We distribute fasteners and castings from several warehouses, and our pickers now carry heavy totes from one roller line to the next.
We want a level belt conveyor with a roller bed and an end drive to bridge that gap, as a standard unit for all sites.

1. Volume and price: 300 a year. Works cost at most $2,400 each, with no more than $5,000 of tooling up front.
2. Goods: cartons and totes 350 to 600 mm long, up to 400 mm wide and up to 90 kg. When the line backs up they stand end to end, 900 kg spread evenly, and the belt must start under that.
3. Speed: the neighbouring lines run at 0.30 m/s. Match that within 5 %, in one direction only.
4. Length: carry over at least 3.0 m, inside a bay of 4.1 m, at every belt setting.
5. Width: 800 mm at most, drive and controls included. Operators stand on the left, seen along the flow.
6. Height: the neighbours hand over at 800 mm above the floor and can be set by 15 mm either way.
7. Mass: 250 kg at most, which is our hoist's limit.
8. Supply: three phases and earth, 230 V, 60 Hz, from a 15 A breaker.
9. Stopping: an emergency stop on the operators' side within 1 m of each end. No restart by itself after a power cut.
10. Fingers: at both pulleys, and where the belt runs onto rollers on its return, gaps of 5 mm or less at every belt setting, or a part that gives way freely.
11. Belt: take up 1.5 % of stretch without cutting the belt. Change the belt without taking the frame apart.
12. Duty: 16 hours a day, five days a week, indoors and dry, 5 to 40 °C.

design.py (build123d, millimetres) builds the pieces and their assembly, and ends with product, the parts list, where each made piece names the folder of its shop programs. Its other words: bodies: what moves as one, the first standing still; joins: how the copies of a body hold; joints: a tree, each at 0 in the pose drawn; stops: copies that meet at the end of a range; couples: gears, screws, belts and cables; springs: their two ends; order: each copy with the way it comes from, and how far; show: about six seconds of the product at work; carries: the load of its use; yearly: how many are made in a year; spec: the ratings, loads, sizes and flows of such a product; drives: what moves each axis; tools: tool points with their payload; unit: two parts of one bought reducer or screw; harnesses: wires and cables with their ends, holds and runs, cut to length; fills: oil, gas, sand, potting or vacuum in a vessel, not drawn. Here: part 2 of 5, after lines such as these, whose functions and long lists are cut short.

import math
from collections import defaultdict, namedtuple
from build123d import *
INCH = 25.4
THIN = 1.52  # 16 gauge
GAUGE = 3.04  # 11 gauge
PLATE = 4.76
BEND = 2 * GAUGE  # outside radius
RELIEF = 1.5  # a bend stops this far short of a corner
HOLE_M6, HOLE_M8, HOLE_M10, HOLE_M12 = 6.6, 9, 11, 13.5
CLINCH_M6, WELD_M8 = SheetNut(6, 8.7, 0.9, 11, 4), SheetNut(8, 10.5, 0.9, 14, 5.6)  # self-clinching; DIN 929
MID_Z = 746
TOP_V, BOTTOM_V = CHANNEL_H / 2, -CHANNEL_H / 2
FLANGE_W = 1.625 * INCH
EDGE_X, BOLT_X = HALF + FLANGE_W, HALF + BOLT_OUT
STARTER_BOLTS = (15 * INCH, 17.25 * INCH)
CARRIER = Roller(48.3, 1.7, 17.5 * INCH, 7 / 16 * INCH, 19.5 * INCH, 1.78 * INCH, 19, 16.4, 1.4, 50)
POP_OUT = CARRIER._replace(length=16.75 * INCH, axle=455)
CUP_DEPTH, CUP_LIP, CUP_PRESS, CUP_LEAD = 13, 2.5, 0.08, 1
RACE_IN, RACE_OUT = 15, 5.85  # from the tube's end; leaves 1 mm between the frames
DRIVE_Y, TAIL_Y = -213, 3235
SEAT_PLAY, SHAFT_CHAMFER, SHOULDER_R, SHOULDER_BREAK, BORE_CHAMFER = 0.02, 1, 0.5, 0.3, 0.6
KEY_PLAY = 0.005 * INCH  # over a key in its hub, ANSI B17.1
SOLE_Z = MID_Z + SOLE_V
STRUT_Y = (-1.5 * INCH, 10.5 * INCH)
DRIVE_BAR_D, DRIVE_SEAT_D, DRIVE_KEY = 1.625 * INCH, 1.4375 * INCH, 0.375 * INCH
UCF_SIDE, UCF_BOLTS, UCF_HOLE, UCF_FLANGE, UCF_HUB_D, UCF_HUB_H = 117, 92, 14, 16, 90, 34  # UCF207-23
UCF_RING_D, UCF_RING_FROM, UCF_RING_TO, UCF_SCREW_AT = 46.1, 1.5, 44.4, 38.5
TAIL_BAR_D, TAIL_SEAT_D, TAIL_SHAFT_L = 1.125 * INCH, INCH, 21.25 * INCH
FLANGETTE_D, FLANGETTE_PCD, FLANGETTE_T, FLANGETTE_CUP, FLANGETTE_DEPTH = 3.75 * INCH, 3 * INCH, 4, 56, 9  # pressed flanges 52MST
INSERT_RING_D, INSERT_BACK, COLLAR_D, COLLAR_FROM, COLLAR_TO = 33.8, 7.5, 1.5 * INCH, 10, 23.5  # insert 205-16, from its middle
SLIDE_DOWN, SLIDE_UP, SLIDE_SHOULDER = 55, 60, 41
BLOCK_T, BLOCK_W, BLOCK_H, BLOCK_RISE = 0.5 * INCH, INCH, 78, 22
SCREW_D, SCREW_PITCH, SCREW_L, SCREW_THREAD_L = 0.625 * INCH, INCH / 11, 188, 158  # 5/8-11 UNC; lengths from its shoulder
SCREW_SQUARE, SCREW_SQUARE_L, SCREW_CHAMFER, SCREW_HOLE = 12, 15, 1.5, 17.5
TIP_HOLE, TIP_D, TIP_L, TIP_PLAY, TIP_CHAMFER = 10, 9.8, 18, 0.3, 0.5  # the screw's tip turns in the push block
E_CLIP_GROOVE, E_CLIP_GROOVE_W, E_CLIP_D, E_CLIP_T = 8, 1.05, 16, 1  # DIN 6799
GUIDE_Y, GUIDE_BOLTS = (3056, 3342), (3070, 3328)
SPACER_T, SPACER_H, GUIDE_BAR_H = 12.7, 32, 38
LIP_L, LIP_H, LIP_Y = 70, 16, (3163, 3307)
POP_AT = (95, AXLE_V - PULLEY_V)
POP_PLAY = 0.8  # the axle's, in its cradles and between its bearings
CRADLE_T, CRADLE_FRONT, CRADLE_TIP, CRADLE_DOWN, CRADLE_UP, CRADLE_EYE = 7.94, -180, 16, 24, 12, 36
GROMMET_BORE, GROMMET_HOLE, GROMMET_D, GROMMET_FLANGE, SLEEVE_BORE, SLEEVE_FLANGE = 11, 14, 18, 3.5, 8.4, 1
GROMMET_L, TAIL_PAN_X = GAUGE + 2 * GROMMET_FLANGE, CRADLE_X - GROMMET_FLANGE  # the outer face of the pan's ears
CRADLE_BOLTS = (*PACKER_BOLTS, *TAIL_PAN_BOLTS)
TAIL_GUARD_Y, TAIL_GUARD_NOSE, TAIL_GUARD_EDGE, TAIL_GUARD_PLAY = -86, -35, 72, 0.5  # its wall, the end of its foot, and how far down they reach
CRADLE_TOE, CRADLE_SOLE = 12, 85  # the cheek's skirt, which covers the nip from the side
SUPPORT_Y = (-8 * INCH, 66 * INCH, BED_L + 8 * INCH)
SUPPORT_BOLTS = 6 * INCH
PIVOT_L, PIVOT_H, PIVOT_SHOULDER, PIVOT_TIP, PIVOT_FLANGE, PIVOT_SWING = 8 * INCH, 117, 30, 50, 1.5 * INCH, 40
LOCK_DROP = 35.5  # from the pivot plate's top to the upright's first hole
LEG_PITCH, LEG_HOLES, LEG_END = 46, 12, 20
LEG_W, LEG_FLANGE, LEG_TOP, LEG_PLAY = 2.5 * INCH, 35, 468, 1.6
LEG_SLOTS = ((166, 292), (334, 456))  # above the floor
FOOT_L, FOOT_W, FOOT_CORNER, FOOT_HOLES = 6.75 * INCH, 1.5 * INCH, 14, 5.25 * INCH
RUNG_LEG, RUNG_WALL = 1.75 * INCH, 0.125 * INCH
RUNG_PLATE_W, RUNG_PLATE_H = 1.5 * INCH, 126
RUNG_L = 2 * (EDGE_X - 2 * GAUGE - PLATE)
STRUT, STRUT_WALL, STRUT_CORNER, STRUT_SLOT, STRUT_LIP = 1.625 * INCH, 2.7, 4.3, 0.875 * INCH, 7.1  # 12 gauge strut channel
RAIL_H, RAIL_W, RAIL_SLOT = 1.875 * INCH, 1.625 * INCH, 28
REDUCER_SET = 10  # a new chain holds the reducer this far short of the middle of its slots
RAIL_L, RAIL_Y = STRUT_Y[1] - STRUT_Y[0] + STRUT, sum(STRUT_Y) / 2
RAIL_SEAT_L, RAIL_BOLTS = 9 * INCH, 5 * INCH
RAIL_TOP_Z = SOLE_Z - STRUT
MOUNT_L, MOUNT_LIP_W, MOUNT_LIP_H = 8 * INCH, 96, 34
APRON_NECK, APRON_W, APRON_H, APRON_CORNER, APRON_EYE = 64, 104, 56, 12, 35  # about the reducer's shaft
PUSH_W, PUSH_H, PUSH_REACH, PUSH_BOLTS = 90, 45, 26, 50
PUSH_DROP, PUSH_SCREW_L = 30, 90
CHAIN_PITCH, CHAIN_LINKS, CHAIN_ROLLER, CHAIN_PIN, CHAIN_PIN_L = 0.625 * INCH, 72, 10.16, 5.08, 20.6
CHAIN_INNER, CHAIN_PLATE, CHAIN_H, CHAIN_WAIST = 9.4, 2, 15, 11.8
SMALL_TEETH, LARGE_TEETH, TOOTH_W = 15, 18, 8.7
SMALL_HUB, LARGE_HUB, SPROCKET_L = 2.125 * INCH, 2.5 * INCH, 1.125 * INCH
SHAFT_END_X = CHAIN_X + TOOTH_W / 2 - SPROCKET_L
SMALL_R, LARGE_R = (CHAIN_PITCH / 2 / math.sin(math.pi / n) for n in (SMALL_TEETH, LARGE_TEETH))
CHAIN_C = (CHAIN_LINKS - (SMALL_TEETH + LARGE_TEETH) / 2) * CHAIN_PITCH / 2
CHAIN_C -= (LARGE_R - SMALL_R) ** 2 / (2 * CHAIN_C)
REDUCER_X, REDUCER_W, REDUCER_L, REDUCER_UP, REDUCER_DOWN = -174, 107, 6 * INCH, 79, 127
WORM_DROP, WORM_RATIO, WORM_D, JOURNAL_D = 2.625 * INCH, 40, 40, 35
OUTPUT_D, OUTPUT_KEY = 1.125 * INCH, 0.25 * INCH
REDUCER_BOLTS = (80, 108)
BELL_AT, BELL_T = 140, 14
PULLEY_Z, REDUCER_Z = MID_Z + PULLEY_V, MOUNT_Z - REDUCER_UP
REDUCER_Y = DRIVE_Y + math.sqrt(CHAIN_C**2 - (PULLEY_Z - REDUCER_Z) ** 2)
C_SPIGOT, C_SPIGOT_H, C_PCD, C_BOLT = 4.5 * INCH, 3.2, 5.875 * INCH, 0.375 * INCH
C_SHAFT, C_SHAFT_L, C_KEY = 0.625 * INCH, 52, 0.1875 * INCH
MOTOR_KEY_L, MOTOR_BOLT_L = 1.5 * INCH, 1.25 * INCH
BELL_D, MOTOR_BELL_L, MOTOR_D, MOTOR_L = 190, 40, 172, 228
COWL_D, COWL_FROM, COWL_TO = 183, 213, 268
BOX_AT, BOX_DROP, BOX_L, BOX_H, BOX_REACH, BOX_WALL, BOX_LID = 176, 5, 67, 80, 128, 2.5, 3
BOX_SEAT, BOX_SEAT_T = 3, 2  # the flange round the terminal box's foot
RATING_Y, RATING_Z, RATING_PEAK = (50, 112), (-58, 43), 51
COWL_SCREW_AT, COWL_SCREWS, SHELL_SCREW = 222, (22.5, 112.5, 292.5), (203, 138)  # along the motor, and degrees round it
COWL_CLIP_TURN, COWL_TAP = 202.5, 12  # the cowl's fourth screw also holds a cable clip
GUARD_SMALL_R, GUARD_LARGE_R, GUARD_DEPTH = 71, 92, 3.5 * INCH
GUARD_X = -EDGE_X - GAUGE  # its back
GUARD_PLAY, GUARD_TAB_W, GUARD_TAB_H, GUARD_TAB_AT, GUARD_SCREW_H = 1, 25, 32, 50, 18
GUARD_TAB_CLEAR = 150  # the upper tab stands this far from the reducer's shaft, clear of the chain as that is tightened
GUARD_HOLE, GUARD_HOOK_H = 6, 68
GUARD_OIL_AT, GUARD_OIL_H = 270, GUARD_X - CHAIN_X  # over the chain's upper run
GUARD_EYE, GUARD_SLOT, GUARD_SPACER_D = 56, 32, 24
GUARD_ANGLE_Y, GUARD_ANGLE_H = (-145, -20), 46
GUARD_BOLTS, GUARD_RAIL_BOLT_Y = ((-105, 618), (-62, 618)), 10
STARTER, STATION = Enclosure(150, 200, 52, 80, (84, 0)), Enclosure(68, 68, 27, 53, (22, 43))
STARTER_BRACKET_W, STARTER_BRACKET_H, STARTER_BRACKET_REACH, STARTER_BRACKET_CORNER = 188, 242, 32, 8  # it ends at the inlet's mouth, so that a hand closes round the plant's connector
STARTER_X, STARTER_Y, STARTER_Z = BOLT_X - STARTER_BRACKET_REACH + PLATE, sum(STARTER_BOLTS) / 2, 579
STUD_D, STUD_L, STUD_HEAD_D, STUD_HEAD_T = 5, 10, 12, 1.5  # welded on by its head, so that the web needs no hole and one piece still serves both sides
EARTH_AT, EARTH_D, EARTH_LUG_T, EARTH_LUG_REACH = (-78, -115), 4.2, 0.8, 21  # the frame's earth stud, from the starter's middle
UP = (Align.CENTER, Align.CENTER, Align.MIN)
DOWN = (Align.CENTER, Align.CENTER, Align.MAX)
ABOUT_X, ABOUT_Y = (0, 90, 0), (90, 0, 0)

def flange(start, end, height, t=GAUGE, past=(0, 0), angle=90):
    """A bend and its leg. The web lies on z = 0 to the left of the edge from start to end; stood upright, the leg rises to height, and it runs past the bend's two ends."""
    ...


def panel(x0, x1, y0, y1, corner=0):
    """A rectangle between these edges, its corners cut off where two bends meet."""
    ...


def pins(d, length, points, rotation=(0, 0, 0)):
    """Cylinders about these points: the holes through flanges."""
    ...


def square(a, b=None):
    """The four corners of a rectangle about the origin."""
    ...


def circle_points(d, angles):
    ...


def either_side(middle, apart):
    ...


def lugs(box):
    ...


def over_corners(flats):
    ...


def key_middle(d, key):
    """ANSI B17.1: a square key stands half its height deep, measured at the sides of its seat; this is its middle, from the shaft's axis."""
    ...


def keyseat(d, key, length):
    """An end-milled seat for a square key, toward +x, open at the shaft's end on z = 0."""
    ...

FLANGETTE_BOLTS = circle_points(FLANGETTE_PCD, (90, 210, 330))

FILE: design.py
def make_take_up_screw():
    """Its shoulder pushes the block out, and a clip on its tip draws it back; a spanner takes the square. z counts from the shoulder."""
    with BuildPart() as screw:
        Cylinder(SCREW_D / 2, SCREW_L, align=DOWN)
        chamfer(screw.edges().filter_by(GeomType.CIRCLE), SCREW_CHAMFER)
        Cylinder(TIP_D / 2, TIP_L, align=UP)
        chamfer(screw.edges().sort_by(Axis.Z)[-1], TIP_CHAMFER)
        with BuildSketch(Plane.XY.offset(BLOCK_T + TIP_PLAY)):
            Circle(TIP_D / 2)
            Circle(E_CLIP_GROOVE / 2, mode=Mode.SUBTRACT)
        extrude(amount=E_CLIP_GROOVE_W, mode=Mode.SUBTRACT)
        with BuildSketch(Plane.XY.offset(-SCREW_L)):
            Circle(SCREW_D)
            Rectangle(SCREW_SQUARE, SCREW_SQUARE, mode=Mode.SUBTRACT)
        extrude(amount=SCREW_SQUARE_L, mode=Mode.SUBTRACT)
    return screw.part


def guide_strip(height, t):
    length = GUIDE_Y[1] - GUIDE_Y[0]
    with BuildPart() as strip:
        with BuildSketch():
            with Locations((0, (height - SPACER_H) / 2)):
                RectangleRounded(length, height, 2)
            with GridLocations(GUIDE_BOLTS[1] - GUIDE_BOLTS[0], 0, 2, 1):
                Circle(HOLE_M10 / 2, mode=Mode.SUBTRACT)
        extrude(amount=t)
    return strip.part


def make_guide_spacer():
    """The slide plate rides on its upper edge."""
    return guide_strip(SPACER_H, SPACER_T)


def make_guide_bar():
    """Laps the slide plate's lower edge."""
    return guide_strip(GUIDE_BAR_H, PLATE)


def make_guide_lip():
    """Welded under the top flange; laps the slide plate's upper edge."""
    with BuildPart() as lip:
        Box(LIP_L, LIP_H, PLATE, align=(Align.CENTER, Align.MAX, Align.MIN))
    return lip.part


def make_cradle():
    """A cheek that travels inside the frame with the slide plate. Its front arm carries the tail pan; the pop-out roller's axle lies in its open slot, and lifts out if a hand is drawn in."""
    flat = (POP_OUT.hexagon + POP_PLAY) / 2
    tip = over_corners(POP_OUT.hexagon) / 2
    shoulder = flat / math.sqrt(3) - tip
    end, top, arm = POP_AT[0] + CRADLE_TIP, POP_AT[1] + CRADLE_UP, POP_AT[1] - CRADLE_DOWN
    wall, toe = TAIL_GUARD_Y, CRADLE_TOE
    with BuildPart() as cradle:
        with BuildSketch() as cheek:
            Polygon((CRADLE_FRONT, top), (CRADLE_FRONT, arm), (wall, arm), (wall, -CRADLE_SOLE), (toe, -CRADLE_SOLE), (toe, -SLIDE_DOWN), (end, arm), (end, top), align=None)
            fillet(cheek.vertices(), GAUGE)
            Circle(CRADLE_EYE / 2, mode=Mode.SUBTRACT)
            with Locations(POP_AT):
                Polygon((0, -tip), (flat, shoulder), (flat, CRADLE_UP), (-flat, CRADLE_UP), (-flat, shoulder), align=None, mode=Mode.SUBTRACT)
            with Locations(*CRADLE_BOLTS):
                Circle(8 / 2, mode=Mode.SUBTRACT)  # tapped M8
        extrude(amount=CRADLE_T)
    return cradle.part


# ---------------------------------------------------------------- supports


def make_pivot_plate():
    """The upright swings on the lower hole and is locked in the arc slot."""
    half = PIVOT_L / 2
    with BuildPart() as pivot:
        with BuildSketch():
            Polygon((-half, -BEND), (-half, -PIVOT_SHOULDER), (-PIVOT_TIP / 2, -PIVOT_H), (PIVOT_TIP / 2, -PIVOT_H), (half, -PIVOT_SHOULDER), (half, -BEND), align=None)
            with Locations((0, -LOCK_DROP - LEG_PITCH)):
                Circle(HOLE_M10 / 2, mode=Mode.SUBTRACT)
                SlotArc(Edge.make_circle(LEG_PITCH, start_angle=90 - PIVOT_SWING, end_angle=90 + PIVOT_SWING), HOLE_M10, mode=Mode.SUBTRACT)
        extrude(amount=GAUGE)
        add(flange((half, -BEND), (-half, -BEND), PIVOT_FLANGE))
        add(pins(HOLE_M10, 2 * BEND, [(x, 0, EDGE_X - BOLT_X) for x in either_side(0, SUPPORT_BOLTS)], ABOUT_Y), mode=Mode.SUBTRACT)
    return pivot.part


def leg_channel(width, height, bottom, top):
    x = width / 2 - BEND
    with BuildPart() as channel:
        extrude(panel(-x, x, bottom, top), amount=GAUGE)
        add(flange((x, bottom), (x, top), height))
        add(flange((-x, top), (-x, bottom), height))
    return channel.part


def make_upright():
    """Nests in the lower leg; y counts from its first hole."""
    with BuildPart() as upright:
        add(leg_channel(LEG_W - 2 * GAUGE - LEG_PLAY, LEG_FLANGE - GAUGE, -(LEG_HOLES - 1) * LEG_PITCH - LEG_END, LEG_END))
        with Locations(*[(0, -k * LEG_PITCH) for k in range(LEG_HOLES)]):
            Cylinder(HOLE_M10 / 2, 2 * BEND, mode=Mode.SUBTRACT)
    return upright.part


def make_lower_leg():
    """Its slots give the fine setting of the height; y counts from the floor."""
    with BuildPart() as leg:
        add(leg_channel(LEG_W, LEG_FLANGE, PLATE, LEG_TOP))
        with BuildSketch():
            for low, high in LEG_SLOTS:
                with Locations((0, (low + high) / 2)):
                    SlotCenterToCenter(high - low, HOLE_M10, rotation=90)
        extrude(amount=GAUGE, mode=Mode.SUBTRACT)
    return leg.part


def make_foot():
    with BuildPart() as foot:
        with BuildSketch():
            RectangleRounded(FOOT_W, FOOT_L, FOOT_CORNER)
            with GridLocations(0, FOOT_HOLES, 1, 2):
                Circle(HOLE_M12 / 2, mode=Mode.SUBTRACT)  # for floor anchors
        extrude(amount=PLATE)
    return foot.part


def make_rung():
    with BuildPart() as rung:
        with BuildSketch():
            Rectangle(RUNG_LEG, RUNG_WALL, align=Align.MIN)
            Rectangle(RUNG_WALL, RUNG_LEG, align=Align.MIN)
        extrude(amount=RUNG_L / 2, both=True)
    return rung.part


def make_rung_plate():
    with BuildPart() as plate:
        with BuildSketch():
            RectangleRounded(RUNG_PLATE_W, RUNG_PLATE_H, GAUGE)
            with GridLocations(0, 2 * LEG_PITCH, 1, 2):
                Circle(HOLE_M10 / 2, mode=Mode.SUBTRACT)
        extrude(amount=PLATE)
    return plate.part


# ---------------------------------------------------------------- motor base

RAIL_X = (-EDGE_X, 2 * REDUCER_X + EDGE_X)  # the webs' outer faces
RAIL_BOLT_X = (-BOLT_X, 2 * REDUCER_X + BOLT_X)
MOUNT_BOLTS = [(x, y) for x in RAIL_BOLT_X for y in either_side(RAIL_Y - REDUCER_SET, RAIL_BOLTS)]


def make_base_rail():
    """A channel; the reducer plate slides under its short, slotted flange, and the chain guard is bolted to the outer one's web. y counts down from its top."""
    half, seat, top, bottom = RAIL_L / 2, RAIL_SEAT_L / 2, -BEND, BEND - RAIL_H
    with BuildPart() as rail:
        with BuildSketch():
            add(panel(-half, half, bottom + RELIEF, top))
            add(panel(-seat, seat, bottom, top))
            with Locations((GUARD_RAIL_BOLT_Y - RAIL_Y, -RAIL_H / 2)):
                Circle(HOLE_M6 / 2, mode=Mode.SUBTRACT)
        extrude(amount=GAUGE)
        add(flange((half, top), (-half, top), RAIL_W))
        add(flange((-seat, bottom), (seat, bottom), RAIL_W))
        add(pins(HOLE_M10, 2 * BEND, [(y - RAIL_Y, 0, EDGE_X - BOLT_X) for y in STRUT_Y], ABOUT_Y), mode=Mode.SUBTRACT)
        with BuildSketch(Plane.XZ.offset(RAIL_H)):
            with Locations((0, EDGE_X - BOLT_X)), GridLocations(RAIL_BOLTS, 0, 2, 1):
                SlotCenterToCenter(RAIL_SLOT, HOLE_M10)
        extrude(amount=-BEND, mode=Mode.SUBTRACT)
    return rail.part


def make_reducer_plate():
    """The reducer hangs under it; the push screw bears on its lip and tightens the chain. Its apron travels with the shaft, 3 mm behind the chain guard, and covers the slot in that guard's back."""
    half_w, half_l, lip, neck = REDUCER_X + EDGE_X, MOUNT_L / 2, MOUNT_LIP_W / 2, APRON_NECK / 2
    root, side = 2 * PLATE - half_l, 2 * PLATE - half_w
    with BuildPart() as plate:
        with BuildSketch():
            add(panel(-half_w, half_w, root + RELIEF, half_l))
            add(panel(-lip, lip, root, half_l))
            add(panel(-half_w, side + PLATE / 2, -neck - PLATE, neck + PLATE), mode=Mode.SUBTRACT)
            add(panel(side, 0, -neck, neck))
            with Locations(*square(*REDUCER_BOLTS), *[(x - REDUCER_X, y - REDUCER_Y) for x, y in MOUNT_BOLTS]):
                Circle(HOLE_M10 / 2, mode=Mode.SUBTRACT)
        extrude(amount=PLATE)
        add(flange((-lip, root), (lip, root), MOUNT_LIP_H, t=PLATE))
        mirror(flange((side, neck), (side, -neck), REDUCER_UP, t=PLATE), about=Plane.XY.offset(PLATE / 2))
        apron = Plane((-half_w, 0, -REDUCER_UP), x_dir=(0, 1, 0), z_dir=(1, 0, 0))
        with BuildSketch(apron):
            RectangleRounded(APRON_W, APRON_H, APRON_CORNER)
        extrude(amount=PLATE)
        with Locations(apron):
            Cylinder(APRON_EYE / 2, PLATE, align=UP, mode=Mode.SUBTRACT)
    return plate.part


def make_push_angle():
    """Bolted under the front strut; its leg holds the push screw between two nuts."""
    half, root = PUSH_W / 2, 2 * PLATE - PUSH_REACH
    with BuildPart() as angle:
        with BuildSketch():
            add(panel(-half, half, root, STRUT / 2))
            with GridLocations(PUSH_BOLTS, 0, 2, 1):
                Circle(HOLE_M10 / 2, mode=Mode.SUBTRACT)
        extrude(amount=PLATE)
        add(flange((-half, root), (half, root), PUSH_H, t=PLATE))
        add(pins(HOLE_M10, 4 * PLATE, [(0, -PUSH_REACH, PUSH_DROP)], ABOUT_Y), mode=Mode.SUBTRACT)
    return angle.part


# ---------------------------------------------------------------- chain guard; x runs from the middle of the reducer's travel to the pulley's shaft, z outward

GUARD_Y = REDUCER_Y + REDUCER_SET
GUARD_SPAN = Vector(0, DRIVE_Y - GUARD_Y, PULLEY_Z - REDUCER_Z)
GUARD_C = GUARD_SPAN.length
GUARD_PLANE = Plane((GUARD_X, GUARD_Y, REDUCER_Z), x_dir=GUARD_SPAN, z_dir=(-1, 0, 0))
GUARD_TAPER = math.asin((GUARD_LARGE_R - GUARD_SMALL_R) / GUARD_C)
GUARD_RUN = GUARD_C * math.cos(GUARD_TAPER)


def on_guard(y, z):
    p = GUARD_PLANE.to_local_coords(Vector(GUARD_X, y, z))
    return (p.X, p.Y)


def guard_outline(inset=0):
    small, large, lean = GUARD_SMALL_R - inset, GUARD_LARGE_R - inset, Vector(-math.sin(GUARD_TAPER), math.cos(GUARD_TAPER))
    a, b = lean * small, Vector(GUARD_C, 0) + lean * large
    with BuildSketch() as outline:
        with BuildLine():
            Line(a, b)
            ThreePointArc(b, (GUARD_C + large, 0), (b.X, -b.Y))
            Line((b.X, -b.Y), (a.X, -a.Y))
            ThreePointArc((a.X, -a.Y), (-small, 0), a)
        make_face()
    return outline.sketch


def on_rim(s, run):
    """A plane on the rim's outside, so far along its lower (-1) or upper (1) straight: x along the rim, y into the guard."""
    along, out = Vector(math.cos(GUARD_TAPER), s * math.sin(GUARD_TAPER)), Vector(-math.sin(GUARD_TAPER), s * math.cos(GUARD_TAPER))
    return Plane(out * GUARD_SMALL_R + along * run, x_dir=along * -s, z_dir=(0, 0, 1))


def guard_tabs():
    return [on_rim(s, run) for s, first in ((-1, GUARD_TAB_AT), (1, GUARD_TAB_CLEAR)) for run in (first, GUARD_RUN - GUARD_TAB_AT)]


def make_guard_back():
    """Slotted, so that the reducer can slide, whose plate covers the slot; four tabs with weld nuts take the cover."""
    root, half = THIN + BEND, GUARD_TAB_W / 2
    with BuildPart() as back:
        with BuildSketch():
            add(guard_outline(THIN + GUARD_PLAY))
            with Locations(*guard_tabs()):
                add(panel(-half - GAUGE, half + GAUGE, 0, root + RELIEF), mode=Mode.SUBTRACT)
                add(panel(-half, half, root, root + 2 * RELIEF))
            with Locations((GUARD_C, 0)):
                Circle(GUARD_EYE / 2, mode=Mode.SUBTRACT)
            SlotCenterToCenter(RAIL_SLOT, GUARD_SLOT, rotation=-math.degrees(math.atan2(GUARD_SPAN.Z, -GUARD_SPAN.Y)), mode=Mode.SUBTRACT)
            with Locations(*[on_guard(y, z) for y, z in (*GUARD_BOLTS, (GUARD_RAIL_BOLT_Y, RAIL_TOP_Z - RAIL_H / 2))]):
                Circle(HOLE_M6 / 2, mode=Mode.SUBTRACT)
        extrude(amount=GAUGE)
        with Locations(*guard_tabs()):
            add(flange((-half, root), (half, root), GUARD_TAB_H))
            add(pins(WELD_M8.hole, 2 * BEND, [(0, THIN, GUARD_SCREW_H)], ABOUT_Y), mode=Mode.SUBTRACT)
    return back.part


def make_guard_rim():
    """One strip, rolled at both ends, and welded to the face."""
    with BuildPart() as rim:
        with BuildSketch():
            add(guard_outline())
            add(guard_outline(THIN), mode=Mode.SUBTRACT)
        extrude(amount=GUARD_DEPTH - THIN)
        with Locations(*guard_tabs()):
            add(pins(HOLE_M8, 4 * THIN, [(0, 0, GUARD_SCREW_H)], ABOUT_Y), mode=Mode.SUBTRACT)
        with Locations(on_rim(1, GUARD_OIL_AT)):
            add(pins(GUARD_HOLE, 4 * THIN, [(0, 0, GUARD_OIL_H)], ABOUT_Y), mode=Mode.SUBTRACT)  # for oiling the chain
        add(pins(GUARD_HOLE, 4 * THIN, [(GUARD_C + GUARD_LARGE_R, 0, GUARD_HOOK_H)], ABOUT_X), mode=Mode.SUBTRACT)  # the cover hangs by it while it is coated
    return rim.part


def make_guard_face():
    with BuildPart() as face:
        extrude(guard_outline(), amount=THIN, dir=(0, 0, 1))
    return face.part


def make_guard_angle():
    """Lies on the drive plate's bottom flange, under two of its bolts; x counts from the guard's back."""
    with BuildPart() as angle:
        with BuildSketch():
            add(panel(BEND, FLANGE_W - BEND + GAUGE, GUARD_ANGLE_Y[0], GUARD_ANGLE_Y[1]))
            with Locations(*[(-BOLT_X - GUARD_X, y) for y in (STRUT_Y[0], SUPPORT_Y[0] + SUPPORT_BOLTS / 2)]):
                Circle(HOLE_M10 / 2, mode=Mode.SUBTRACT)
        extrude(amount=GAUGE)
        add(flange((BEND, GUARD_ANGLE_Y[1]), (BEND, GUARD_ANGLE_Y[0]), GUARD_ANGLE_H))
        add(pins(HOLE_M6, 2 * BEND, [(0, y, z - SOLE_Z - GAUGE) for y, z in GUARD_BOLTS], ABOUT_X), mode=Mode.SUBTRACT)
    return angle.part


def make_guard_spacer():
    """Fills the gap between the guard's back and the outer rail."""
    with BuildPart() as spacer:
        with BuildSketch():
            Circle(GUARD_SPACER_D / 2)
            Circle(HOLE_M6 / 2, mode=Mode.SUBTRACT)
        extrude(amount=GAUGE)
    return spacer.part


def make_starter_bracket():
    """Hangs under the left channel, further out than the return run can drift; y counts down from its top."""
    half, root = STARTER_BRACKET_W / 2, -2 * PLATE
    with BuildPart() as bracket:
        with BuildSketch() as web:
            add(panel(-half, half, -STARTER_BRACKET_H, root))
            fillet(web.vertices().group_by(Axis.Y)[0], STARTER_BRACKET_CORNER)
            with Locations((0, STARTER_Z - MID_Z - BOTTOM_V)), Locations(*lugs(STARTER), EARTH_AT):
                Circle(HOLE_M6 / 2, mode=Mode.SUBTRACT)
        extrude(amount=PLATE)
        add(flange((half, root), (-half, root), STARTER_BRACKET_REACH + EDGE_X - BOLT_X, t=PLATE))
        add(pins(HOLE_M10, 4 * PLATE, [(y - STARTER_Y, 0, STARTER_BRACKET_REACH) for y in STARTER_BOLTS], ABOUT_Y), mode=Mode.SUBTRACT)
    return bracket.part


# ---------------------------------------------------------------- bought: fasteners

HEX = {4: (7, 2.8, 3.2), 5: (8, 3.5, 4.7), 6: (10, 4, 5.2), 8: (13, 5.3, 6.8), C_BOLT: (14.3, 6, 8.3), 10: (16, 6.4, 8.4), 12: (18, 7.5, 10.8)}  # across flats, head, nut
WASHERS = {"Large washer": (10.5, 30, 2.5), "Guard washer": (8.4, 24, 2), "Spring washer": (10.2, 18.1, 2.2), "Small spring washer": (8.1, 14.8, 2), "Terminal washer": (4.1, 7.6, 0.9), "Earth washer": (6.1, 11.8, 1.6)}  # bore, outside, thickness
NYLON_COLLARS = {6: (9.4, 1.8), 12: (16.9, 3.6)}  # outside, height
FLANGE_NUTS = {5: (8, 11.8, 1), 10: (15, 21.8, 1.5)}  # DIN 6923: across flats, the flange, and its edge; each is as high as its thread is wide


def hexagon(flats, height):
    """A head or nut, its corners taken off at 30 degrees."""
    r, corner = flats / 2, flats / math.sqrt(3) + 0.01
    drop = (corner - r) * math.tan(math.radians(30))
    with BuildPart() as body:
        with BuildSketch():
            RegularPolygon(r, 6, major_radius=False)
        extrude(amount=height)
        with BuildSketch(Plane.XZ):
            Polygon((0, 0), (corner, 0), (corner, height - drop), (r - 0.2, height), (0, height), align=None)
        revolve(axis=Axis.Z, mode=Mode.INTERSECT)
    return body.part


def make_bolt(d, length):
    with BuildPart() as bolt:
        Cylinder(d / 2, length, align=DOWN)
        chamfer(bolt.edges().sort_by(Axis.Z)[0], 0.6)
        add(hexagon(*HEX[d][:2]))
    return bolt.part


def make_nut(d, thin=False):
    with BuildPart() as nut:
        add(hexagon(HEX[d][0], d / 2 if thin else HEX[d][2]))
        Cylinder(d / 2, 4 * d, mode=Mode.SUBTRACT)
    return nut.part


def make_lock_nut(d):
    """A nylon ring in its collar grips the thread."""
    outside, height = NYLON_COLLARS[d]
    with BuildPart() as nut:
        add(make_nut(d))
        with Locations((0, 0, HEX[d][2])):
            Cone(outside / 2, 0.425 * outside, height, align=UP)
        Hole(d / 2)
    return nut.part


def make_flange_nut(d):
    """Teeth under the flange lock it; they aren't drawn."""
    flats, outside, edge = FLANGE_NUTS[d]
    with BuildPart() as nut:
        add(hexagon(flats, d))
        Cylinder(outside / 2, edge, align=UP)
        with Locations((0, 0, edge)):
            Cone(outside / 2, flats / 2 - 0.1, edge, align=UP)
        Hole(d / 2)
    return nut.part


def make_weld_stud():
    """z counts from the seat on its head; the head's three projections are drawn melted down."""
    with BuildPart() as stud:
        Cylinder(STUD_D / 2, STUD_L, align=UP)
        chamfer(stud.edges().sort_by(Axis.Z)[-1], 0.5)
        Cylinder(STUD_HEAD_D / 2, STUD_HEAD_T, align=DOWN)
    return stud.part


def make_washer(bore, outside, t):
    with BuildPart() as washer:
        Cylinder(outside / 2, t, align=UP)
        Cylinder(bore / 2, t, align=UP, mode=Mode.SUBTRACT)
    return washer.part


def make_set_screw(d, length):
    with BuildPart() as screw:
        Cylinder(d / 2, length, align=DOWN)
        chamfer(screw.edges().sort_by(Axis.Z)[0], 0.6)
        with BuildSketch():
            RegularPolygon(d / 4, 6, major_radius=False)
        extrude(amount=-d / 2, mode=Mode.SUBTRACT)
    return screw.part


def pan_head(d, height):
    with BuildPart() as head:
        Cylinder(d / 2, height, align=UP)
        fillet(head.edges().sort_by(Axis.Z)[-1], height / 2)
        with Locations((0, 0, height)):
            Box(d / 2, d / 10, height, mode=Mode.SUBTRACT)
            Box(d / 10, d / 2, height, mode=Mode.SUBTRACT)
    return head.part


def make_pan_screw(d, length, head, height):
    with BuildPart() as screw:
        add(pan_head(head, height))
        Cylinder(d / 2, length, align=DOWN)
    return screw.part


def make_clinch_nut(size):
    with BuildPart() as nut:
        Cylinder(size.body / 2, size.height, align=UP)
        Cylinder(size.hole / 2, size.shank, align=DOWN)
        Hole(size.d / 2)
    return nut.part


def make_weld_nut(size):
    with BuildPart() as nut:
        add(hexagon(size.body, size.height))
        Cylinder(size.hole / 2 - 0.05, size.shank, align=DOWN)
        Hole(size.d / 2)
    return nut.part


def make_take_up_nut(flats, height):
    with BuildPart() as nut:
        add(hexagon(flats, height))
        Hole(SCREW_D / 2)
    return nut.part


def make_e_clip():
    """Open toward +x."""
    with BuildPart() as clip:
        with BuildSketch():
            Circle(E_CLIP_D / 2)
            Circle(E_CLIP_GROOVE / 2, mode=Mode.SUBTRACT)
            Rectangle(E_CLIP_D, 0.87 * E_CLIP_GROOVE, align=(Align.MIN, Align.CENTER), mode=Mode.SUBTRACT)
        extrude(amount=E_CLIP_T)
    return clip.part


def make_rivet(size, grip):
    """A blind rivet, as set."""
    with BuildPart() as rivet:
        Cylinder(size.head / 2, size.height, align=UP)
        fillet(rivet.edges().sort_by(Axis.Z)[-1], 0.75 * size.height)
        Cylinder(size.d / 2, grip, align=DOWN)
        with Locations((0, 0, -grip)):
            Cone(0.55 * size.d, 0.7 * size.d, size.d, align=DOWN)
    return rivet.part

def make_pan_grommet():
    """z counts from the face of the cradle."""
    with BuildPart() as grommet:
        with Locations((0, 0, 0), (0, 0, GROMMET_L - GROMMET_FLANGE)):
            Cylinder(GROMMET_D / 2, GROMMET_FLANGE, align=UP)
        fillet(grommet.edges().filter_by(GeomType.CIRCLE), 1)
        Cylinder(GROMMET_HOLE / 2, GROMMET_L, align=UP)
        Hole(GROMMET_BORE / 2)
    return grommet.part


def make_pan_sleeve():
    """Its bolt clamps it to the cradle, and leaves the grommet round it free to give."""
    with BuildPart() as sleeve:
        Cylinder(GROMMET_BORE / 2, GROMMET_L, align=UP)
        with Locations((0, 0, GROMMET_L)):
            Cylinder(GROMMET_D / 2, SLEEVE_FLANGE, align=UP)
        Hole(SLEEVE_BORE / 2)
    return sleeve.part


def make_key(side, length):
    with BuildPart() as key:
        Box(side, side, length, align=UP)
    return key.part


# ---------------------------------------------------------------- bought: bearings; each ring has a ridge where its balls run


def ball_track(d, width, at, play=0):
    with BuildPart() as track:
        with Locations((0, 0, at)):
            Cylinder(d / 2 + play, width + 2 * play)
    return track.part


def make_bearing_cup(roller=CARRIER):
    """The outer part of a conveyor roller bearing, pressed into the tube up to its lip; z counts outward from the tube's end."""
    with BuildPart() as cup:
        Cylinder(roller.d / 2, CUP_LIP, align=UP)
        fillet(cup.edges().sort_by(Axis.Z)[-1], CUP_LIP - 0.3)
        Cylinder(roller.cup / 2, CUP_DEPTH, align=DOWN)
        chamfer(cup.edges().sort_by(Axis.Z)[0], CUP_LEAD)
        Cylinder(roller.race / 2 + 0.1, 3 * CUP_DEPTH, mode=Mode.SUBTRACT)
        add(ball_track(roller.race + 8, 6, -CUP_DEPTH / 2, 0.1), mode=Mode.SUBTRACT)
        with Locations((0, 0, CUP_LIP)):
            Cylinder(roller.race / 2 + 7, 2, mode=Mode.SUBTRACT)  # the shield lies a little deep
    return cup.part


def make_bearing_race(roller=CARRIER):
    with BuildPart() as race:
        Cylinder(roller.race / 2, RACE_OUT, align=UP)
        Cylinder(roller.race / 2, RACE_IN, align=DOWN)
        add(ball_track(roller.race + 8, 6, -CUP_DEPTH / 2))
        with BuildSketch():
            RegularPolygon(roller.hexagon / 2 + 0.05, 6, major_radius=False)
        extrude(amount=RACE_IN, both=True, mode=Mode.SUBTRACT)
    return race.part


def make_drive_bearing_housing():
    with BuildPart() as housing:
        with BuildSketch():
            RectangleRounded(UCF_SIDE, UCF_SIDE, (UCF_SIDE - UCF_BOLTS) / 2)
            with Locations(*square(UCF_BOLTS)):
                Circle(UCF_HOLE / 2, mode=Mode.SUBTRACT)
        extrude(amount=UCF_FLANGE)
        with Locations((0, 0, UCF_FLANGE)):
            Cone(UCF_HUB_D / 2, 0.46 * UCF_HUB_D, UCF_HUB_H - UCF_FLANGE, align=UP)
        with Locations((0, 0, (UCF_FLANGE + UCF_HUB_H) / 2)):  # the grease nipple, pointing down
            Cylinder(3.5, UCF_HUB_D / 2 + 4, rotation=ABOUT_Y, align=UP)
            Cylinder(2.2, UCF_HUB_D / 2 + 10, rotation=ABOUT_Y, align=UP)
        Cylinder(UCF_RING_D / 2 + 0.1, 3 * UCF_HUB_H, mode=Mode.SUBTRACT)
        add(ball_track(UCF_RING_D + 14, 10, 19, 0.1), mode=Mode.SUBTRACT)
        with Locations((0, 0, 0), (0, 0, UCF_HUB_H)):
            Cylinder(34, 10, mode=Mode.SUBTRACT)  # the seals lie deep
    return housing.part


def locking_holes(d, bore, outside, z, angles):
    """Tapped holes for the set screws of a hub."""
    with BuildPart() as holes:
        for a in angles:
            with Locations(Rot(0, 0, a) * Pos(bore / 2 - 1, 0, z)):
                Cylinder(d / 2, (outside - bore) / 2 + 2, rotation=ABOUT_X, align=UP)
    return holes.part


RING_SCREWS, HUB_SCREWS = (-30, -150), (0, 90)
COLLAR_SCREW_AT = (COLLAR_FROM + COLLAR_TO) / 2 + 2


def make_drive_bearing_ring():
    with BuildPart() as ring:
        with Locations((0, 0, UCF_RING_FROM)):
            Cylinder(UCF_RING_D / 2, UCF_RING_TO - UCF_RING_FROM, align=UP)
        add(ball_track(UCF_RING_D + 14, 10, 19))
        Cylinder(DRIVE_SEAT_D / 2, 3 * UCF_RING_TO, mode=Mode.SUBTRACT)
        chamfer(ring.edges().filter_by(GeomType.CIRCLE).group_by(SortBy.RADIUS)[0], BORE_CHAMFER)
        add(locking_holes(6, DRIVE_SEAT_D, UCF_RING_D, UCF_SCREW_AT, RING_SCREWS), mode=Mode.SUBTRACT)
    return ring.part


def make_tail_bearing_housing():
    """Two pressed flanges round the insert's outer ring."""
    with BuildPart() as housing:
        Cylinder(FLANGETTE_CUP / 2, 2 * FLANGETTE_DEPTH)
        fillet(housing.edges().filter_by(GeomType.CIRCLE), 3)
        Cylinder(FLANGETTE_D / 2, FLANGETTE_T)
        with Locations(*FLANGETTE_BOLTS):
            Cylinder(HOLE_M8 / 2, FLANGETTE_T, mode=Mode.SUBTRACT)
        Cylinder(INSERT_RING_D / 2 + 0.1, 3 * FLANGETTE_DEPTH, mode=Mode.SUBTRACT)
        add(ball_track(INSERT_RING_D + 10, 7, 0, 0.1), mode=Mode.SUBTRACT)
        with Locations((0, 0, FLANGETTE_DEPTH), (0, 0, -FLANGETTE_DEPTH)):
            Cylinder(23, 3, mode=Mode.SUBTRACT)
    return housing.part


def make_tail_bearing_ring():
    with BuildPart() as ring:
        with Locations((0, 0, COLLAR_FROM)):
            Cylinder(COLLAR_D / 2, COLLAR_TO - COLLAR_FROM, align=UP)
            chamfer(ring.edges().filter_by(GeomType.CIRCLE), 0.6)
            Cylinder(INSERT_RING_D / 2, COLLAR_FROM + INSERT_BACK, align=DOWN)
        add(ball_track(INSERT_RING_D + 10, 7, 0))
        Cylinder(TAIL_SEAT_D / 2, 3 * COLLAR_TO, mode=Mode.SUBTRACT)
        chamfer(ring.edges().filter_by(GeomType.CIRCLE).group_by(SortBy.RADIUS)[0], BORE_CHAMFER)
        add(locking_holes(6, TAIL_SEAT_D, COLLAR_D, COLLAR_SCREW_AT, RING_SCREWS), mode=Mode.SUBTRACT)
    return ring.part


# ---------------------------------------------------------------- bought: chain drive

HUB_SCREW_AT = SPROCKET_L / 2


def sprocket(teeth, bore, key, hub, turn):
    """The teeth's width is centred on z = 0 and the keyway points along +x; turn is the angle of a tooth gap."""
    pitch_r, seat = CHAIN_PITCH / 2 / math.sin(math.pi / teeth), 0.505 * CHAIN_ROLLER
    tip_r, narrow = pitch_r + 0.27 * CHAIN_PITCH, 0.13 * CHAIN_PITCH
    span = math.radians(70 - 45 / teeth)  # half the angle of a roller's seat
    end = Vector(pitch_r - seat * math.cos(span), seat * math.sin(span))
    flank = end + Vector(math.sin(span), math.cos(span)) * (0.5 * CHAIN_PITCH)
    with BuildSketch() as gap:
        with BuildLine():
            ThreePointArc(end, (pitch_r - seat, 0), (end.X, -end.Y))
            Polyline((end.X, -end.Y), (flank.X, -flank.Y), flank, end)
        make_face()
    with BuildPart() as wheel:
        with BuildSketch(Plane.XZ):
            t, root, top = TOOTH_W / 2, tip_r - CHAIN_PITCH / 2, SPROCKET_L - TOOTH_W / 2
            Polygon((bore / 2, -t), (root, -t), (tip_r, narrow - t), (tip_r, t - narrow), (root, t), (hub / 2, t), (hub / 2, top), (bore / 2, top), align=None)
        revolve(axis=Axis.Z)
        with BuildSketch():
            with PolarLocations(0, teeth, start_angle=turn):
                add(gap.sketch)
        extrude(amount=TOOTH_W / 2, both=True, mode=Mode.SUBTRACT)
        Box(key_middle(bore, key) + key / 2 + KEY_PLAY, key, 3 * SPROCKET_L, align=(Align.MIN, Align.CENTER, Align.CENTER), mode=Mode.SUBTRACT)
        add(locking_holes(8, bore, hub, HUB_SCREW_AT, HUB_SCREWS), mode=Mode.SUBTRACT)
    return wheel.part


CHAIN_LEAN = math.asin((LARGE_R - SMALL_R) / CHAIN_C)
CHAIN_RUN = CHAIN_C * math.cos(CHAIN_LEAN) / CHAIN_PITCH  # a straight run, in pitches
LARGE_WRAP = LARGE_TEETH * (0.5 + CHAIN_LEAN / math.pi)


def chain_pin(k):
    """The pins step clockwise from the top of the small sprocket."""
    lean = math.degrees(CHAIN_LEAN)
    if k < CHAIN_RUN:
        return Vector(k * CHAIN_PITCH, SMALL_R).rotate(Axis.Z, lean)
    if k < CHAIN_RUN + LARGE_WRAP:
        return Vector(CHAIN_C, 0) + Vector(0, LARGE_R).rotate(Axis.Z, lean - (k - CHAIN_RUN) * 360 / LARGE_TEETH)
    if k < 2 * CHAIN_RUN + LARGE_WRAP:
        return Vector((2 * CHAIN_RUN + LARGE_WRAP - k) * CHAIN_PITCH, -SMALL_R).rotate(Axis.Z, -lean)
    return Vector(0, SMALL_R).rotate(Axis.Z, lean + (CHAIN_LINKS - k) * 360 / SMALL_TEETH)


def make_small_sprocket():
    return sprocket(SMALL_TEETH, OUTPUT_D, OUTPUT_KEY, SMALL_HUB, 90 + math.degrees(CHAIN_LEAN))


def make_large_sprocket():
    return sprocket(LARGE_TEETH, DRIVE_SEAT_D, DRIVE_KEY, LARGE_HUB, 90 + math.degrees(CHAIN_LEAN) + CHAIN_RUN % 1 * 360 / LARGE_TEETH)


def chain_links(first, inside, pin_d, pin_l):
    """Every second link: two plates, and two rollers or pins."""
    with BuildPart() as link:
        with BuildSketch(Plane.XY.offset(inside / 2), Plane.XY.offset(-inside / 2 - CHAIN_PLATE)):
            SlotCenterToCenter(CHAIN_PITCH, CHAIN_H)
            with GridLocations(0, CHAIN_WAIST + CHAIN_PITCH, 1, 2):
                Circle(CHAIN_PITCH / 2, mode=Mode.SUBTRACT)
        extrude(amount=CHAIN_PLATE)
        with GridLocations(CHAIN_PITCH, 0, 2, 1):
            Cylinder(pin_d / 2, pin_l)
            if pin_d > CHAIN_PIN:
                Cylinder(CHAIN_PIN / 2 + 0.04, CHAIN_PIN_L, mode=Mode.SUBTRACT)
    ends = [(chain_pin(k), chain_pin(k + 1)) for k in range(first, CHAIN_LINKS, 2)]
    return [link.part.solid().moved(Location((p + q) / 2, (0, 0, math.degrees(math.atan2(q.Y - p.Y, q.X - p.X))))) for p, q in ends]


def make_chain():
    inner, outer = chain_links(0, CHAIN_INNER, CHAIN_ROLLER, CHAIN_INNER), chain_links(1, CHAIN_INNER + 2 * CHAIN_PLATE + 0.2, CHAIN_PIN, CHAIN_PIN_L)
    return Part(Compound(inner + outer).wrapped)


# ---------------------------------------------------------------- bought: reducer and motor, drawn as they hang

C_BOLTS = circle_points(C_PCD, (45, 135, 225, 315))
WHEEL_R, WORM_END = WORM_DROP - WORM_D / 2 - 0.3, 64
ALONG_Y = (-90, 0, 0)


def keyway_along_y(d, key, y0, y1):
    """The room of a square key on top of a shaft that runs along y."""
    with BuildPart() as way:
        with Locations((0, (y0 + y1) / 2, key_middle(d, key) - key / 2)):
            Box(key, y1 - y0, key + KEY_PLAY, align=UP)
    return way.part


def make_reducer_housing():
    half_w, half_l, wall = REDUCER_W / 2, REDUCER_L / 2, 12
    with BuildPart() as housing:
        with Locations((0, 0, (REDUCER_UP - REDUCER_DOWN) / 2)):
            Box(REDUCER_W, REDUCER_L, REDUCER_UP + REDUCER_DOWN)
        fillet(housing.edges(), 3)
        Cylinder(54, REDUCER_W + 12, rotation=ABOUT_X)  # the output bearings' covers
        with Locations((0, half_l, -WORM_DROP)):
            Cone(48, 58, BELL_AT - BELL_T - half_l, rotation=ALONG_Y, align=UP)
        with Locations((0, BELL_AT, -WORM_DROP)):  # NEMA 56C input
            Cylinder(BELL_D / 2, BELL_T, rotation=ALONG_Y, align=DOWN)
            Cylinder(C_SPIGOT / 2 + 0.03, C_SPIGOT_H + 1.3, rotation=ALONG_Y, align=DOWN, mode=Mode.SUBTRACT)
            Cylinder(JOURNAL_D / 2 + 0.05, BELL_AT + WORM_END + 0.2, rotation=ALONG_Y, align=DOWN, mode=Mode.SUBTRACT)
            with Locations(*[(x, 0, z) for x, z in C_BOLTS]):
                Cylinder(10.5 / 2, BELL_T, rotation=ALONG_Y, align=DOWN, mode=Mode.SUBTRACT)
        with Locations((0, 0, -22)):
            Box(REDUCER_W - 2 * wall - 10, REDUCER_L - 2 * wall - 16, 156, mode=Mode.SUBTRACT)  # the oil bath
        with Locations((half_w - 4.8, 0, 0)):
            Cylinder(JOURNAL_D / 2 + 0.05, 2 * REDUCER_W, rotation=ABOUT_X, align=DOWN, mode=Mode.SUBTRACT)
        with BuildSketch(Plane.XZ.offset(half_l)):  # the seam round the worm's end cap
            with Locations((0, -WORM_DROP)):
                Circle(43)
                Circle(39, mode=Mode.SUBTRACT)
        extrude(amount=-2, mode=Mode.SUBTRACT)
        plugs = (Plane((-half_w, 12, -110), z_dir=(-1, 0, 0)), Plane((-8, -half_l, 0), z_dir=(0, -1, 0)), Plane((half_w, -20, 62), z_dir=(1, 0, 0)))  # drain, level, breather
        for plug, d, proud in zip(plugs, (20, 14, 14), (1.5, 1, 16)):
            with Locations(plug):
                Cylinder(d / 2, proud, align=UP)
            with BuildSketch(plug.offset(proud)):
                RegularPolygon(d / 4, 6, major_radius=False)
            extrude(amount=-5, mode=Mode.SUBTRACT)
        with Locations(*[(*p, REDUCER_UP) for p in square(*REDUCER_BOLTS)]):
            Cylinder(10 / 2, 20, align=DOWN, mode=Mode.SUBTRACT)
    return housing.part


def make_reducer_shaft():
    """With its worm wheel; z runs outward from the housing's middle."""
    end, seat = REDUCER_X - SHAFT_END_X, OUTPUT_D - SEAT_PLAY
    with BuildPart() as shaft:
        Cylinder(seat / 2, end, align=UP)
        chamfer(shaft.edges().sort_by(Axis.Z)[-1], 1)
        Cylinder(JOURNAL_D / 2, REDUCER_W / 2 + 6, align=UP)
        Cylinder(JOURNAL_D / 2, REDUCER_W / 2 - 5, align=DOWN)
        Cylinder(WHEEL_R, INCH)
        Cylinder(JOURNAL_D / 2 + 6, REDUCER_W - 34.4)
        with Locations((0, 0, end)):
            add(keyseat(OUTPUT_D, OUTPUT_KEY, SPROCKET_L), mode=Mode.SUBTRACT)
    return shaft.part


def make_reducer_worm():
    """Its quill takes the motor's shaft and key."""
    mouth = BELL_AT - C_SPIGOT_H - 2
    with BuildPart() as worm:
        with Locations((0, mouth, 0)):
            Cylinder(JOURNAL_D / 2, mouth + WORM_END, rotation=ALONG_Y, align=DOWN)
            Cylinder(C_SHAFT / 2 + 0.01, C_SHAFT_L, rotation=ALONG_Y, align=DOWN, mode=Mode.SUBTRACT)
        Cylinder(WORM_D / 2, REDUCER_L - 40.4, rotation=ALONG_Y)
        add(keyway_along_y(C_SHAFT, C_KEY, BELL_AT - C_SHAFT_L - 0.5, mouth), mode=Mode.SUBTRACT)
    return worm.part


LID_SCREWS = square(BOX_L - 12, BOX_H - 12)
BOX_SCREWS = [(BOX_AT + y, z - BOX_DROP) for y, z in LID_SCREWS]

# Inside the terminal box: x runs toward the reducer, y up and z outward from its floor.
BOX_FLOOR = MOTOR_D / 2 + 1
IN_BOX = Location(Plane((-BOX_FLOOR, BOX_AT, -BOX_DROP), x_dir=(0, -1, 0), z_dir=(-1, 0, 0)))
BOX_PORT = (-12, -BOX_H / 2, 9)
GLAND_AT = (IN_BOX * Pos(BOX_PORT)).position
BOARD_Y, BOARD_L, BOARD_W, BOARD_T, BARRIER_T, BARRIER_H = 19, 52, 18, 8, 2, 10
TERMINAL_D, TERMINAL_L, TERMINAL_PITCH, TERMINAL_COLLAR_H, TERMINAL_ROOT, RING_T = 4, 8, 17, 3, 5, 0.8
TERMINALS = {f"T{k + 1}": ((1 - k) * TERMINAL_PITCH, BOARD_Y, BOARD_T + TERMINAL_COLLAR_H) for k in range(3)}  # the faces under the ring terminals
MOTOR_EARTH, MOTOR_EARTH_BOSS = (19, -20, 4), 10
ON_COWL = Rot(0, COWL_CLIP_TURN - 90, 0) * Pos(0, COWL_SCREW_AT, COWL_D / 2)  # its x points down the cowl's side


def on_motor_shell(outline, t):
    """A pad of thickness t on the motor's right side, with this outline as seen from there."""
    with BuildPart() as pad:
        extrude(outline, amount=MOTOR_D, dir=(-1, 0, 0))
        Cylinder(MOTOR_D / 2 + t, MOTOR_L, rotation=ALONG_Y, align=UP, mode=Mode.INTERSECT)
    return pad.part


def make_motor_case():
    """y runs from the NEMA 56C face to the fan cowl; the terminal box is on the right."""
    r, bell, cowl = MOTOR_D / 2, BELL_D / 2, COWL_D / 2
    box = Plane((-BOX_REACH, BOX_AT, -BOX_DROP), x_dir=(0, 1, 0), z_dir=(1, 0, 0))
    with BuildPart() as case:
        with BuildSketch() as section:
            Polygon((8.55, -C_SPIGOT_H), (C_SPIGOT / 2, -C_SPIGOT_H), (C_SPIGOT / 2, 0), (bell, 0), (bell, MOTOR_BELL_L), (r, MOTOR_BELL_L + 3), (r, MOTOR_L), (8.55, MOTOR_L), align=None)
        revolve(axis=Axis.Y)
        with BuildSketch() as hood:
            add(panel(0, cowl, COWL_FROM, COWL_TO))
            fillet(hood.vertices().sort_by_distance((cowl, COWL_TO, 0))[0], 16)
            with BuildSketch(mode=Mode.SUBTRACT) as room:
                add(panel(0, cowl - 1.2, COWL_FROM, COWL_TO - 1.2))
                fillet(room.vertices().sort_by_distance((cowl, COWL_TO, 0))[0], 14.8)
        revolve(axis=Axis.Y)
        with BuildSketch(Plane.XZ.offset(-COWL_FROM - 2)):  # lugs that carry the cowl
            with PolarLocations((r + cowl) / 2 - 1, 8, start_angle=22.5):
                Rectangle(cowl - r + 0.6, 14)
        extrude(amount=-12)
        with BuildSketch(Plane.XZ.offset(-COWL_TO)):  # the air inlet
            for ring, count in ((26, 8), (44, 14), (62, 20)):
                with PolarLocations(ring, count):
                    SlotOverall(14, 6)
        extrude(amount=2, mode=Mode.SUBTRACT)
        with BuildSketch(Plane.XY.offset(r - 4)):  # the boss over the thermal protector
            with Locations((0, BOX_AT - 2)):
                SlotOverall(54, 30, rotation=90)
        extrude(amount=7)
        with BuildSketch(Plane.XY.offset(r + 3)):
            with Locations((0, BOX_AT - 2)):
                SlotOverall(38, 14, rotation=90)
        extrude(amount=-2, mode=Mode.SUBTRACT)
        with BuildSketch(Plane.YZ, mode=Mode.PRIVATE) as rating:
            (front, back), (low, high) = RATING_Y, RATING_Z
            Polygon((front, low), (back, low), (back, high), ((front + back) / 2, RATING_PEAK), (front, high), align=None)
        add(on_motor_shell(rating.sketch, 0.6))
        with BuildSketch(Plane.YZ, mode=Mode.PRIVATE) as seat:
            with Locations((BOX_AT, -BOX_DROP)):
                RectangleRounded(BOX_L + 2 * BOX_SEAT, BOX_H + 2 * BOX_SEAT, 6)
        add(on_motor_shell(seat.sketch, BOX_SEAT_T))
        for y, turn, radius in ((*SHELL_SCREW, r), *[(COWL_SCREW_AT, 180 - a, cowl) for a in COWL_SCREWS]):
            with Locations(Rot(0, 90 - turn, 0) * Pos(0, y, radius - 0.5)):
                add(pan_head(8, 3))
        with BuildSketch(box):
            RectangleRounded(BOX_L, BOX_H, 6)
        extrude(amount=BOX_REACH - 70)
        with BuildSketch(box):
            RectangleRounded(BOX_L - 2 * BOX_WALL, BOX_H - 2 * BOX_WALL, 4)
            with Locations(*LID_SCREWS):
                Circle(5.5, mode=Mode.SUBTRACT)
        extrude(amount=BOX_REACH - BOX_FLOOR, mode=Mode.SUBTRACT)
        with Locations(IN_BOX * Pos(MOTOR_EARTH)):  # the earth stud, on a bare boss of the frame
            Cylinder(MOTOR_EARTH_BOSS / 2, MOTOR_EARTH[2], align=DOWN)
            Cylinder(TERMINAL_D / 2, TERMINAL_L, align=UP)
        with Locations(ON_COWL):
            Cylinder(5 / 2, COWL_TAP, align=DOWN, mode=Mode.SUBTRACT)
        with Locations(*[(-BOX_REACH, y, z) for y, z in BOX_SCREWS]):
            Cylinder(4 / 2, 12, rotation=ABOUT_X, align=UP, mode=Mode.SUBTRACT)
        with Locations(GLAND_AT):
            Cylinder(16 / 2, BOX_WALL + 1, align=UP, mode=Mode.SUBTRACT)
        with Locations((0, MOTOR_L / 2, 0)):
            Cylinder(45.3, MOTOR_L - 60, rotation=ALONG_Y, mode=Mode.SUBTRACT)  # the stator's bore
        with Locations(*[(x, 0, z) for x, z in C_BOLTS]):
            Cylinder(C_BOLT / 2, 18, rotation=ALONG_Y, align=UP, mode=Mode.SUBTRACT)
    return case.part


def make_motor_rotor():
    """Shaft, cage and fan."""
    with BuildPart() as rotor:
        Cylinder(C_SHAFT / 2, C_SHAFT_L, rotation=ALONG_Y, align=DOWN)
        with Locations((0, -C_SPIGOT_H, 0)):
            Cylinder(8.5, COWL_TO - 6, rotation=ALONG_Y, align=UP)
        with Locations((0, MOTOR_L / 2, 0)):
            Cylinder(45, 90, rotation=ALONG_Y)
            Cylinder(12, MOTOR_L - 60.4, rotation=ALONG_Y)
        with BuildSketch(Plane.XZ.offset(-MOTOR_L - 4)):
            Circle(18)
            with PolarLocations(44, 8):
                Rectangle(60, 2)
        extrude(amount=-22)
        add(keyway_along_y(C_SHAFT, C_KEY, -C_SHAFT_L, MOTOR_KEY_L - C_SHAFT_L), mode=Mode.SUBTRACT)
    return rotor.part


def make_terminal_board():
    """A moulded block with a barrier between each two studs."""
    with BuildPart() as board:
        Box(BOARD_L, BOARD_W, BOARD_T, align=UP)
        fillet(board.edges().filter_by(Axis.Z), 3)
        with Locations((0, 0, BOARD_T)):
            with GridLocations(TERMINAL_PITCH, 0, len(TERMINALS) - 1, 1):
                Box(BARRIER_T, BOARD_W, BARRIER_H, align=UP)
            with GridLocations(TERMINAL_PITCH, 0, len(TERMINALS), 1):
                Cylinder(TERMINAL_D / 2, TERMINAL_ROOT, align=DOWN, mode=Mode.SUBTRACT)
    return board.part


def make_terminal_stud():
    """Moulded into the board; the ring terminal lies on its collar, at z = 0."""
    with BuildPart() as stud:
        Cylinder(TERMINAL_D / 2, TERMINAL_L, align=UP)
        chamfer(stud.edges().sort_by(Axis.Z)[-1], 0.5)
        Cylinder(TERMINAL_D, TERMINAL_COLLAR_H, align=DOWN)
        Cylinder(TERMINAL_D / 2, TERMINAL_COLLAR_H + TERMINAL_ROOT, align=DOWN)
    return stud.part


def make_motor_lid():
    with BuildPart() as lid:
        with BuildSketch():
            RectangleRounded(BOX_L, BOX_H, 6)
        extrude(amount=BOX_LID)
        fillet(lid.edges().group_by(Axis.Z)[-1], 1.5)
        with Locations(*LID_SCREWS):
            Cylinder(4.5 / 2, 3 * BOX_LID, mode=Mode.SUBTRACT)
    return lid.part


# ---------------------------------------------------------------- bought: starter, stop station and cable fittings

# On the starter, x runs toward the tail, y up and z outward from its back; on the stop station, y runs toward the tail.
CASE_WALL, CASE_FLOOR, CASE_CORNER, CASE_LUG = 2.5, 6, 8, 20
COVER_SCREW_IN, COVER_GRIP, COVER_TAP = 7, 10, 12
PORT_Z, INLET_X, MOTOR_PORT_X, EARTH_PORT_X = BOLT_X - STARTER_X, 50, 0, -48  # in the floor
STARTER_PORTS = ((20, INLET_X), (12, EARTH_PORT_X), (16, MOTOR_PORT_X))  # thread and place
STOP_PORT_D, STOP_PORT_Y, STATION_PORT_Z, STOP_PORT_BOSS = 12, 50, 14, 16  # for the stop station's cable
STOP_PORT = Plane((-STARTER.w / 2, STOP_PORT_Y, PORT_Z), x_dir=(0, 1, 0), z_dir=(-1, 0, 0))
STATION_PORT = Plane((0, -STATION.h / 2, STATION_PORT_Z), x_dir=(1, 0, 0), z_dir=(0, -1, 0))
GLAND_THREAD_L, SMALL_GLAND_H, LARGE_GLAND_H = 8, 22, 25
DIN_Y, DIN_W, DIN_H = 25, 35, 7.5  # DIN rail; it lies high, and leaves room under the modules to spread the cores
SWITCH_X, SWITCH_W, SWITCH_H, SWITCH_BACK, SWITCH_FRONT, SWITCH_NOSE = 9, 45, 89, 5, 50, 70
POLES, POLE_HOLE, POLE_DEPTH = tuple(SWITCH_X + k * 14.5 for k in (-1, 0, 1)), 3.2, 8  # each pocket takes one ferrule
POLE_Z, TAP_Z, COIL_Z = 41, 33, 14  # the levels of the motor's circuit, of the taps from it, and of the fused stop loop
MODULE_W = 18  # two poles
RELEASE_X, AUXILIARY_X = (SWITCH_X + s * (SWITCH_W + MODULE_W) / 2 for s in (1, -1))
FUSES_X = AUXILIARY_X - MODULE_W
COIL_POLES, AUXILIARY_POLES, FUSE_POLES = (either_side(x, MODULE_W / 2) for x in (RELEASE_X, AUXILIARY_X, FUSES_X))
FUSE_LEVER_W, FUSE_LEVER_L, FUSE_LEVER_H = 8, 50, 12
CONTACT_L, CONTACT_W, CONTACT_SHOULDER = 30, 12, 22  # the stop station's contact block
EARTH_BAR_Y, EARTH_BAR_L, EARTH_BAR_W, EARTH_BAR_TOP = -48, 108, 8, 12
EARTH_WAYS, EARTH_WAY_Z = {"supply": 38, "motor": -16, "frame": EARTH_PORT_X}, 7
STOP_AT, START_AT, STOP_D, START_D, BUTTON_STROKE = (SWITCH_X, DIN_Y - 4), (SWITCH_X, DIN_Y + 27), 22, 14, 5
STEM_L, GUIDE_L, GUIDE_WALL = 12, 19, 4  # a button's stem and its guide, behind the enclosure's front
SHROUD_D, SHROUD_H = 20, 10
INLET_THREAD_L, INLET_PITCH = 10, 7  # the pitch is that of its leads
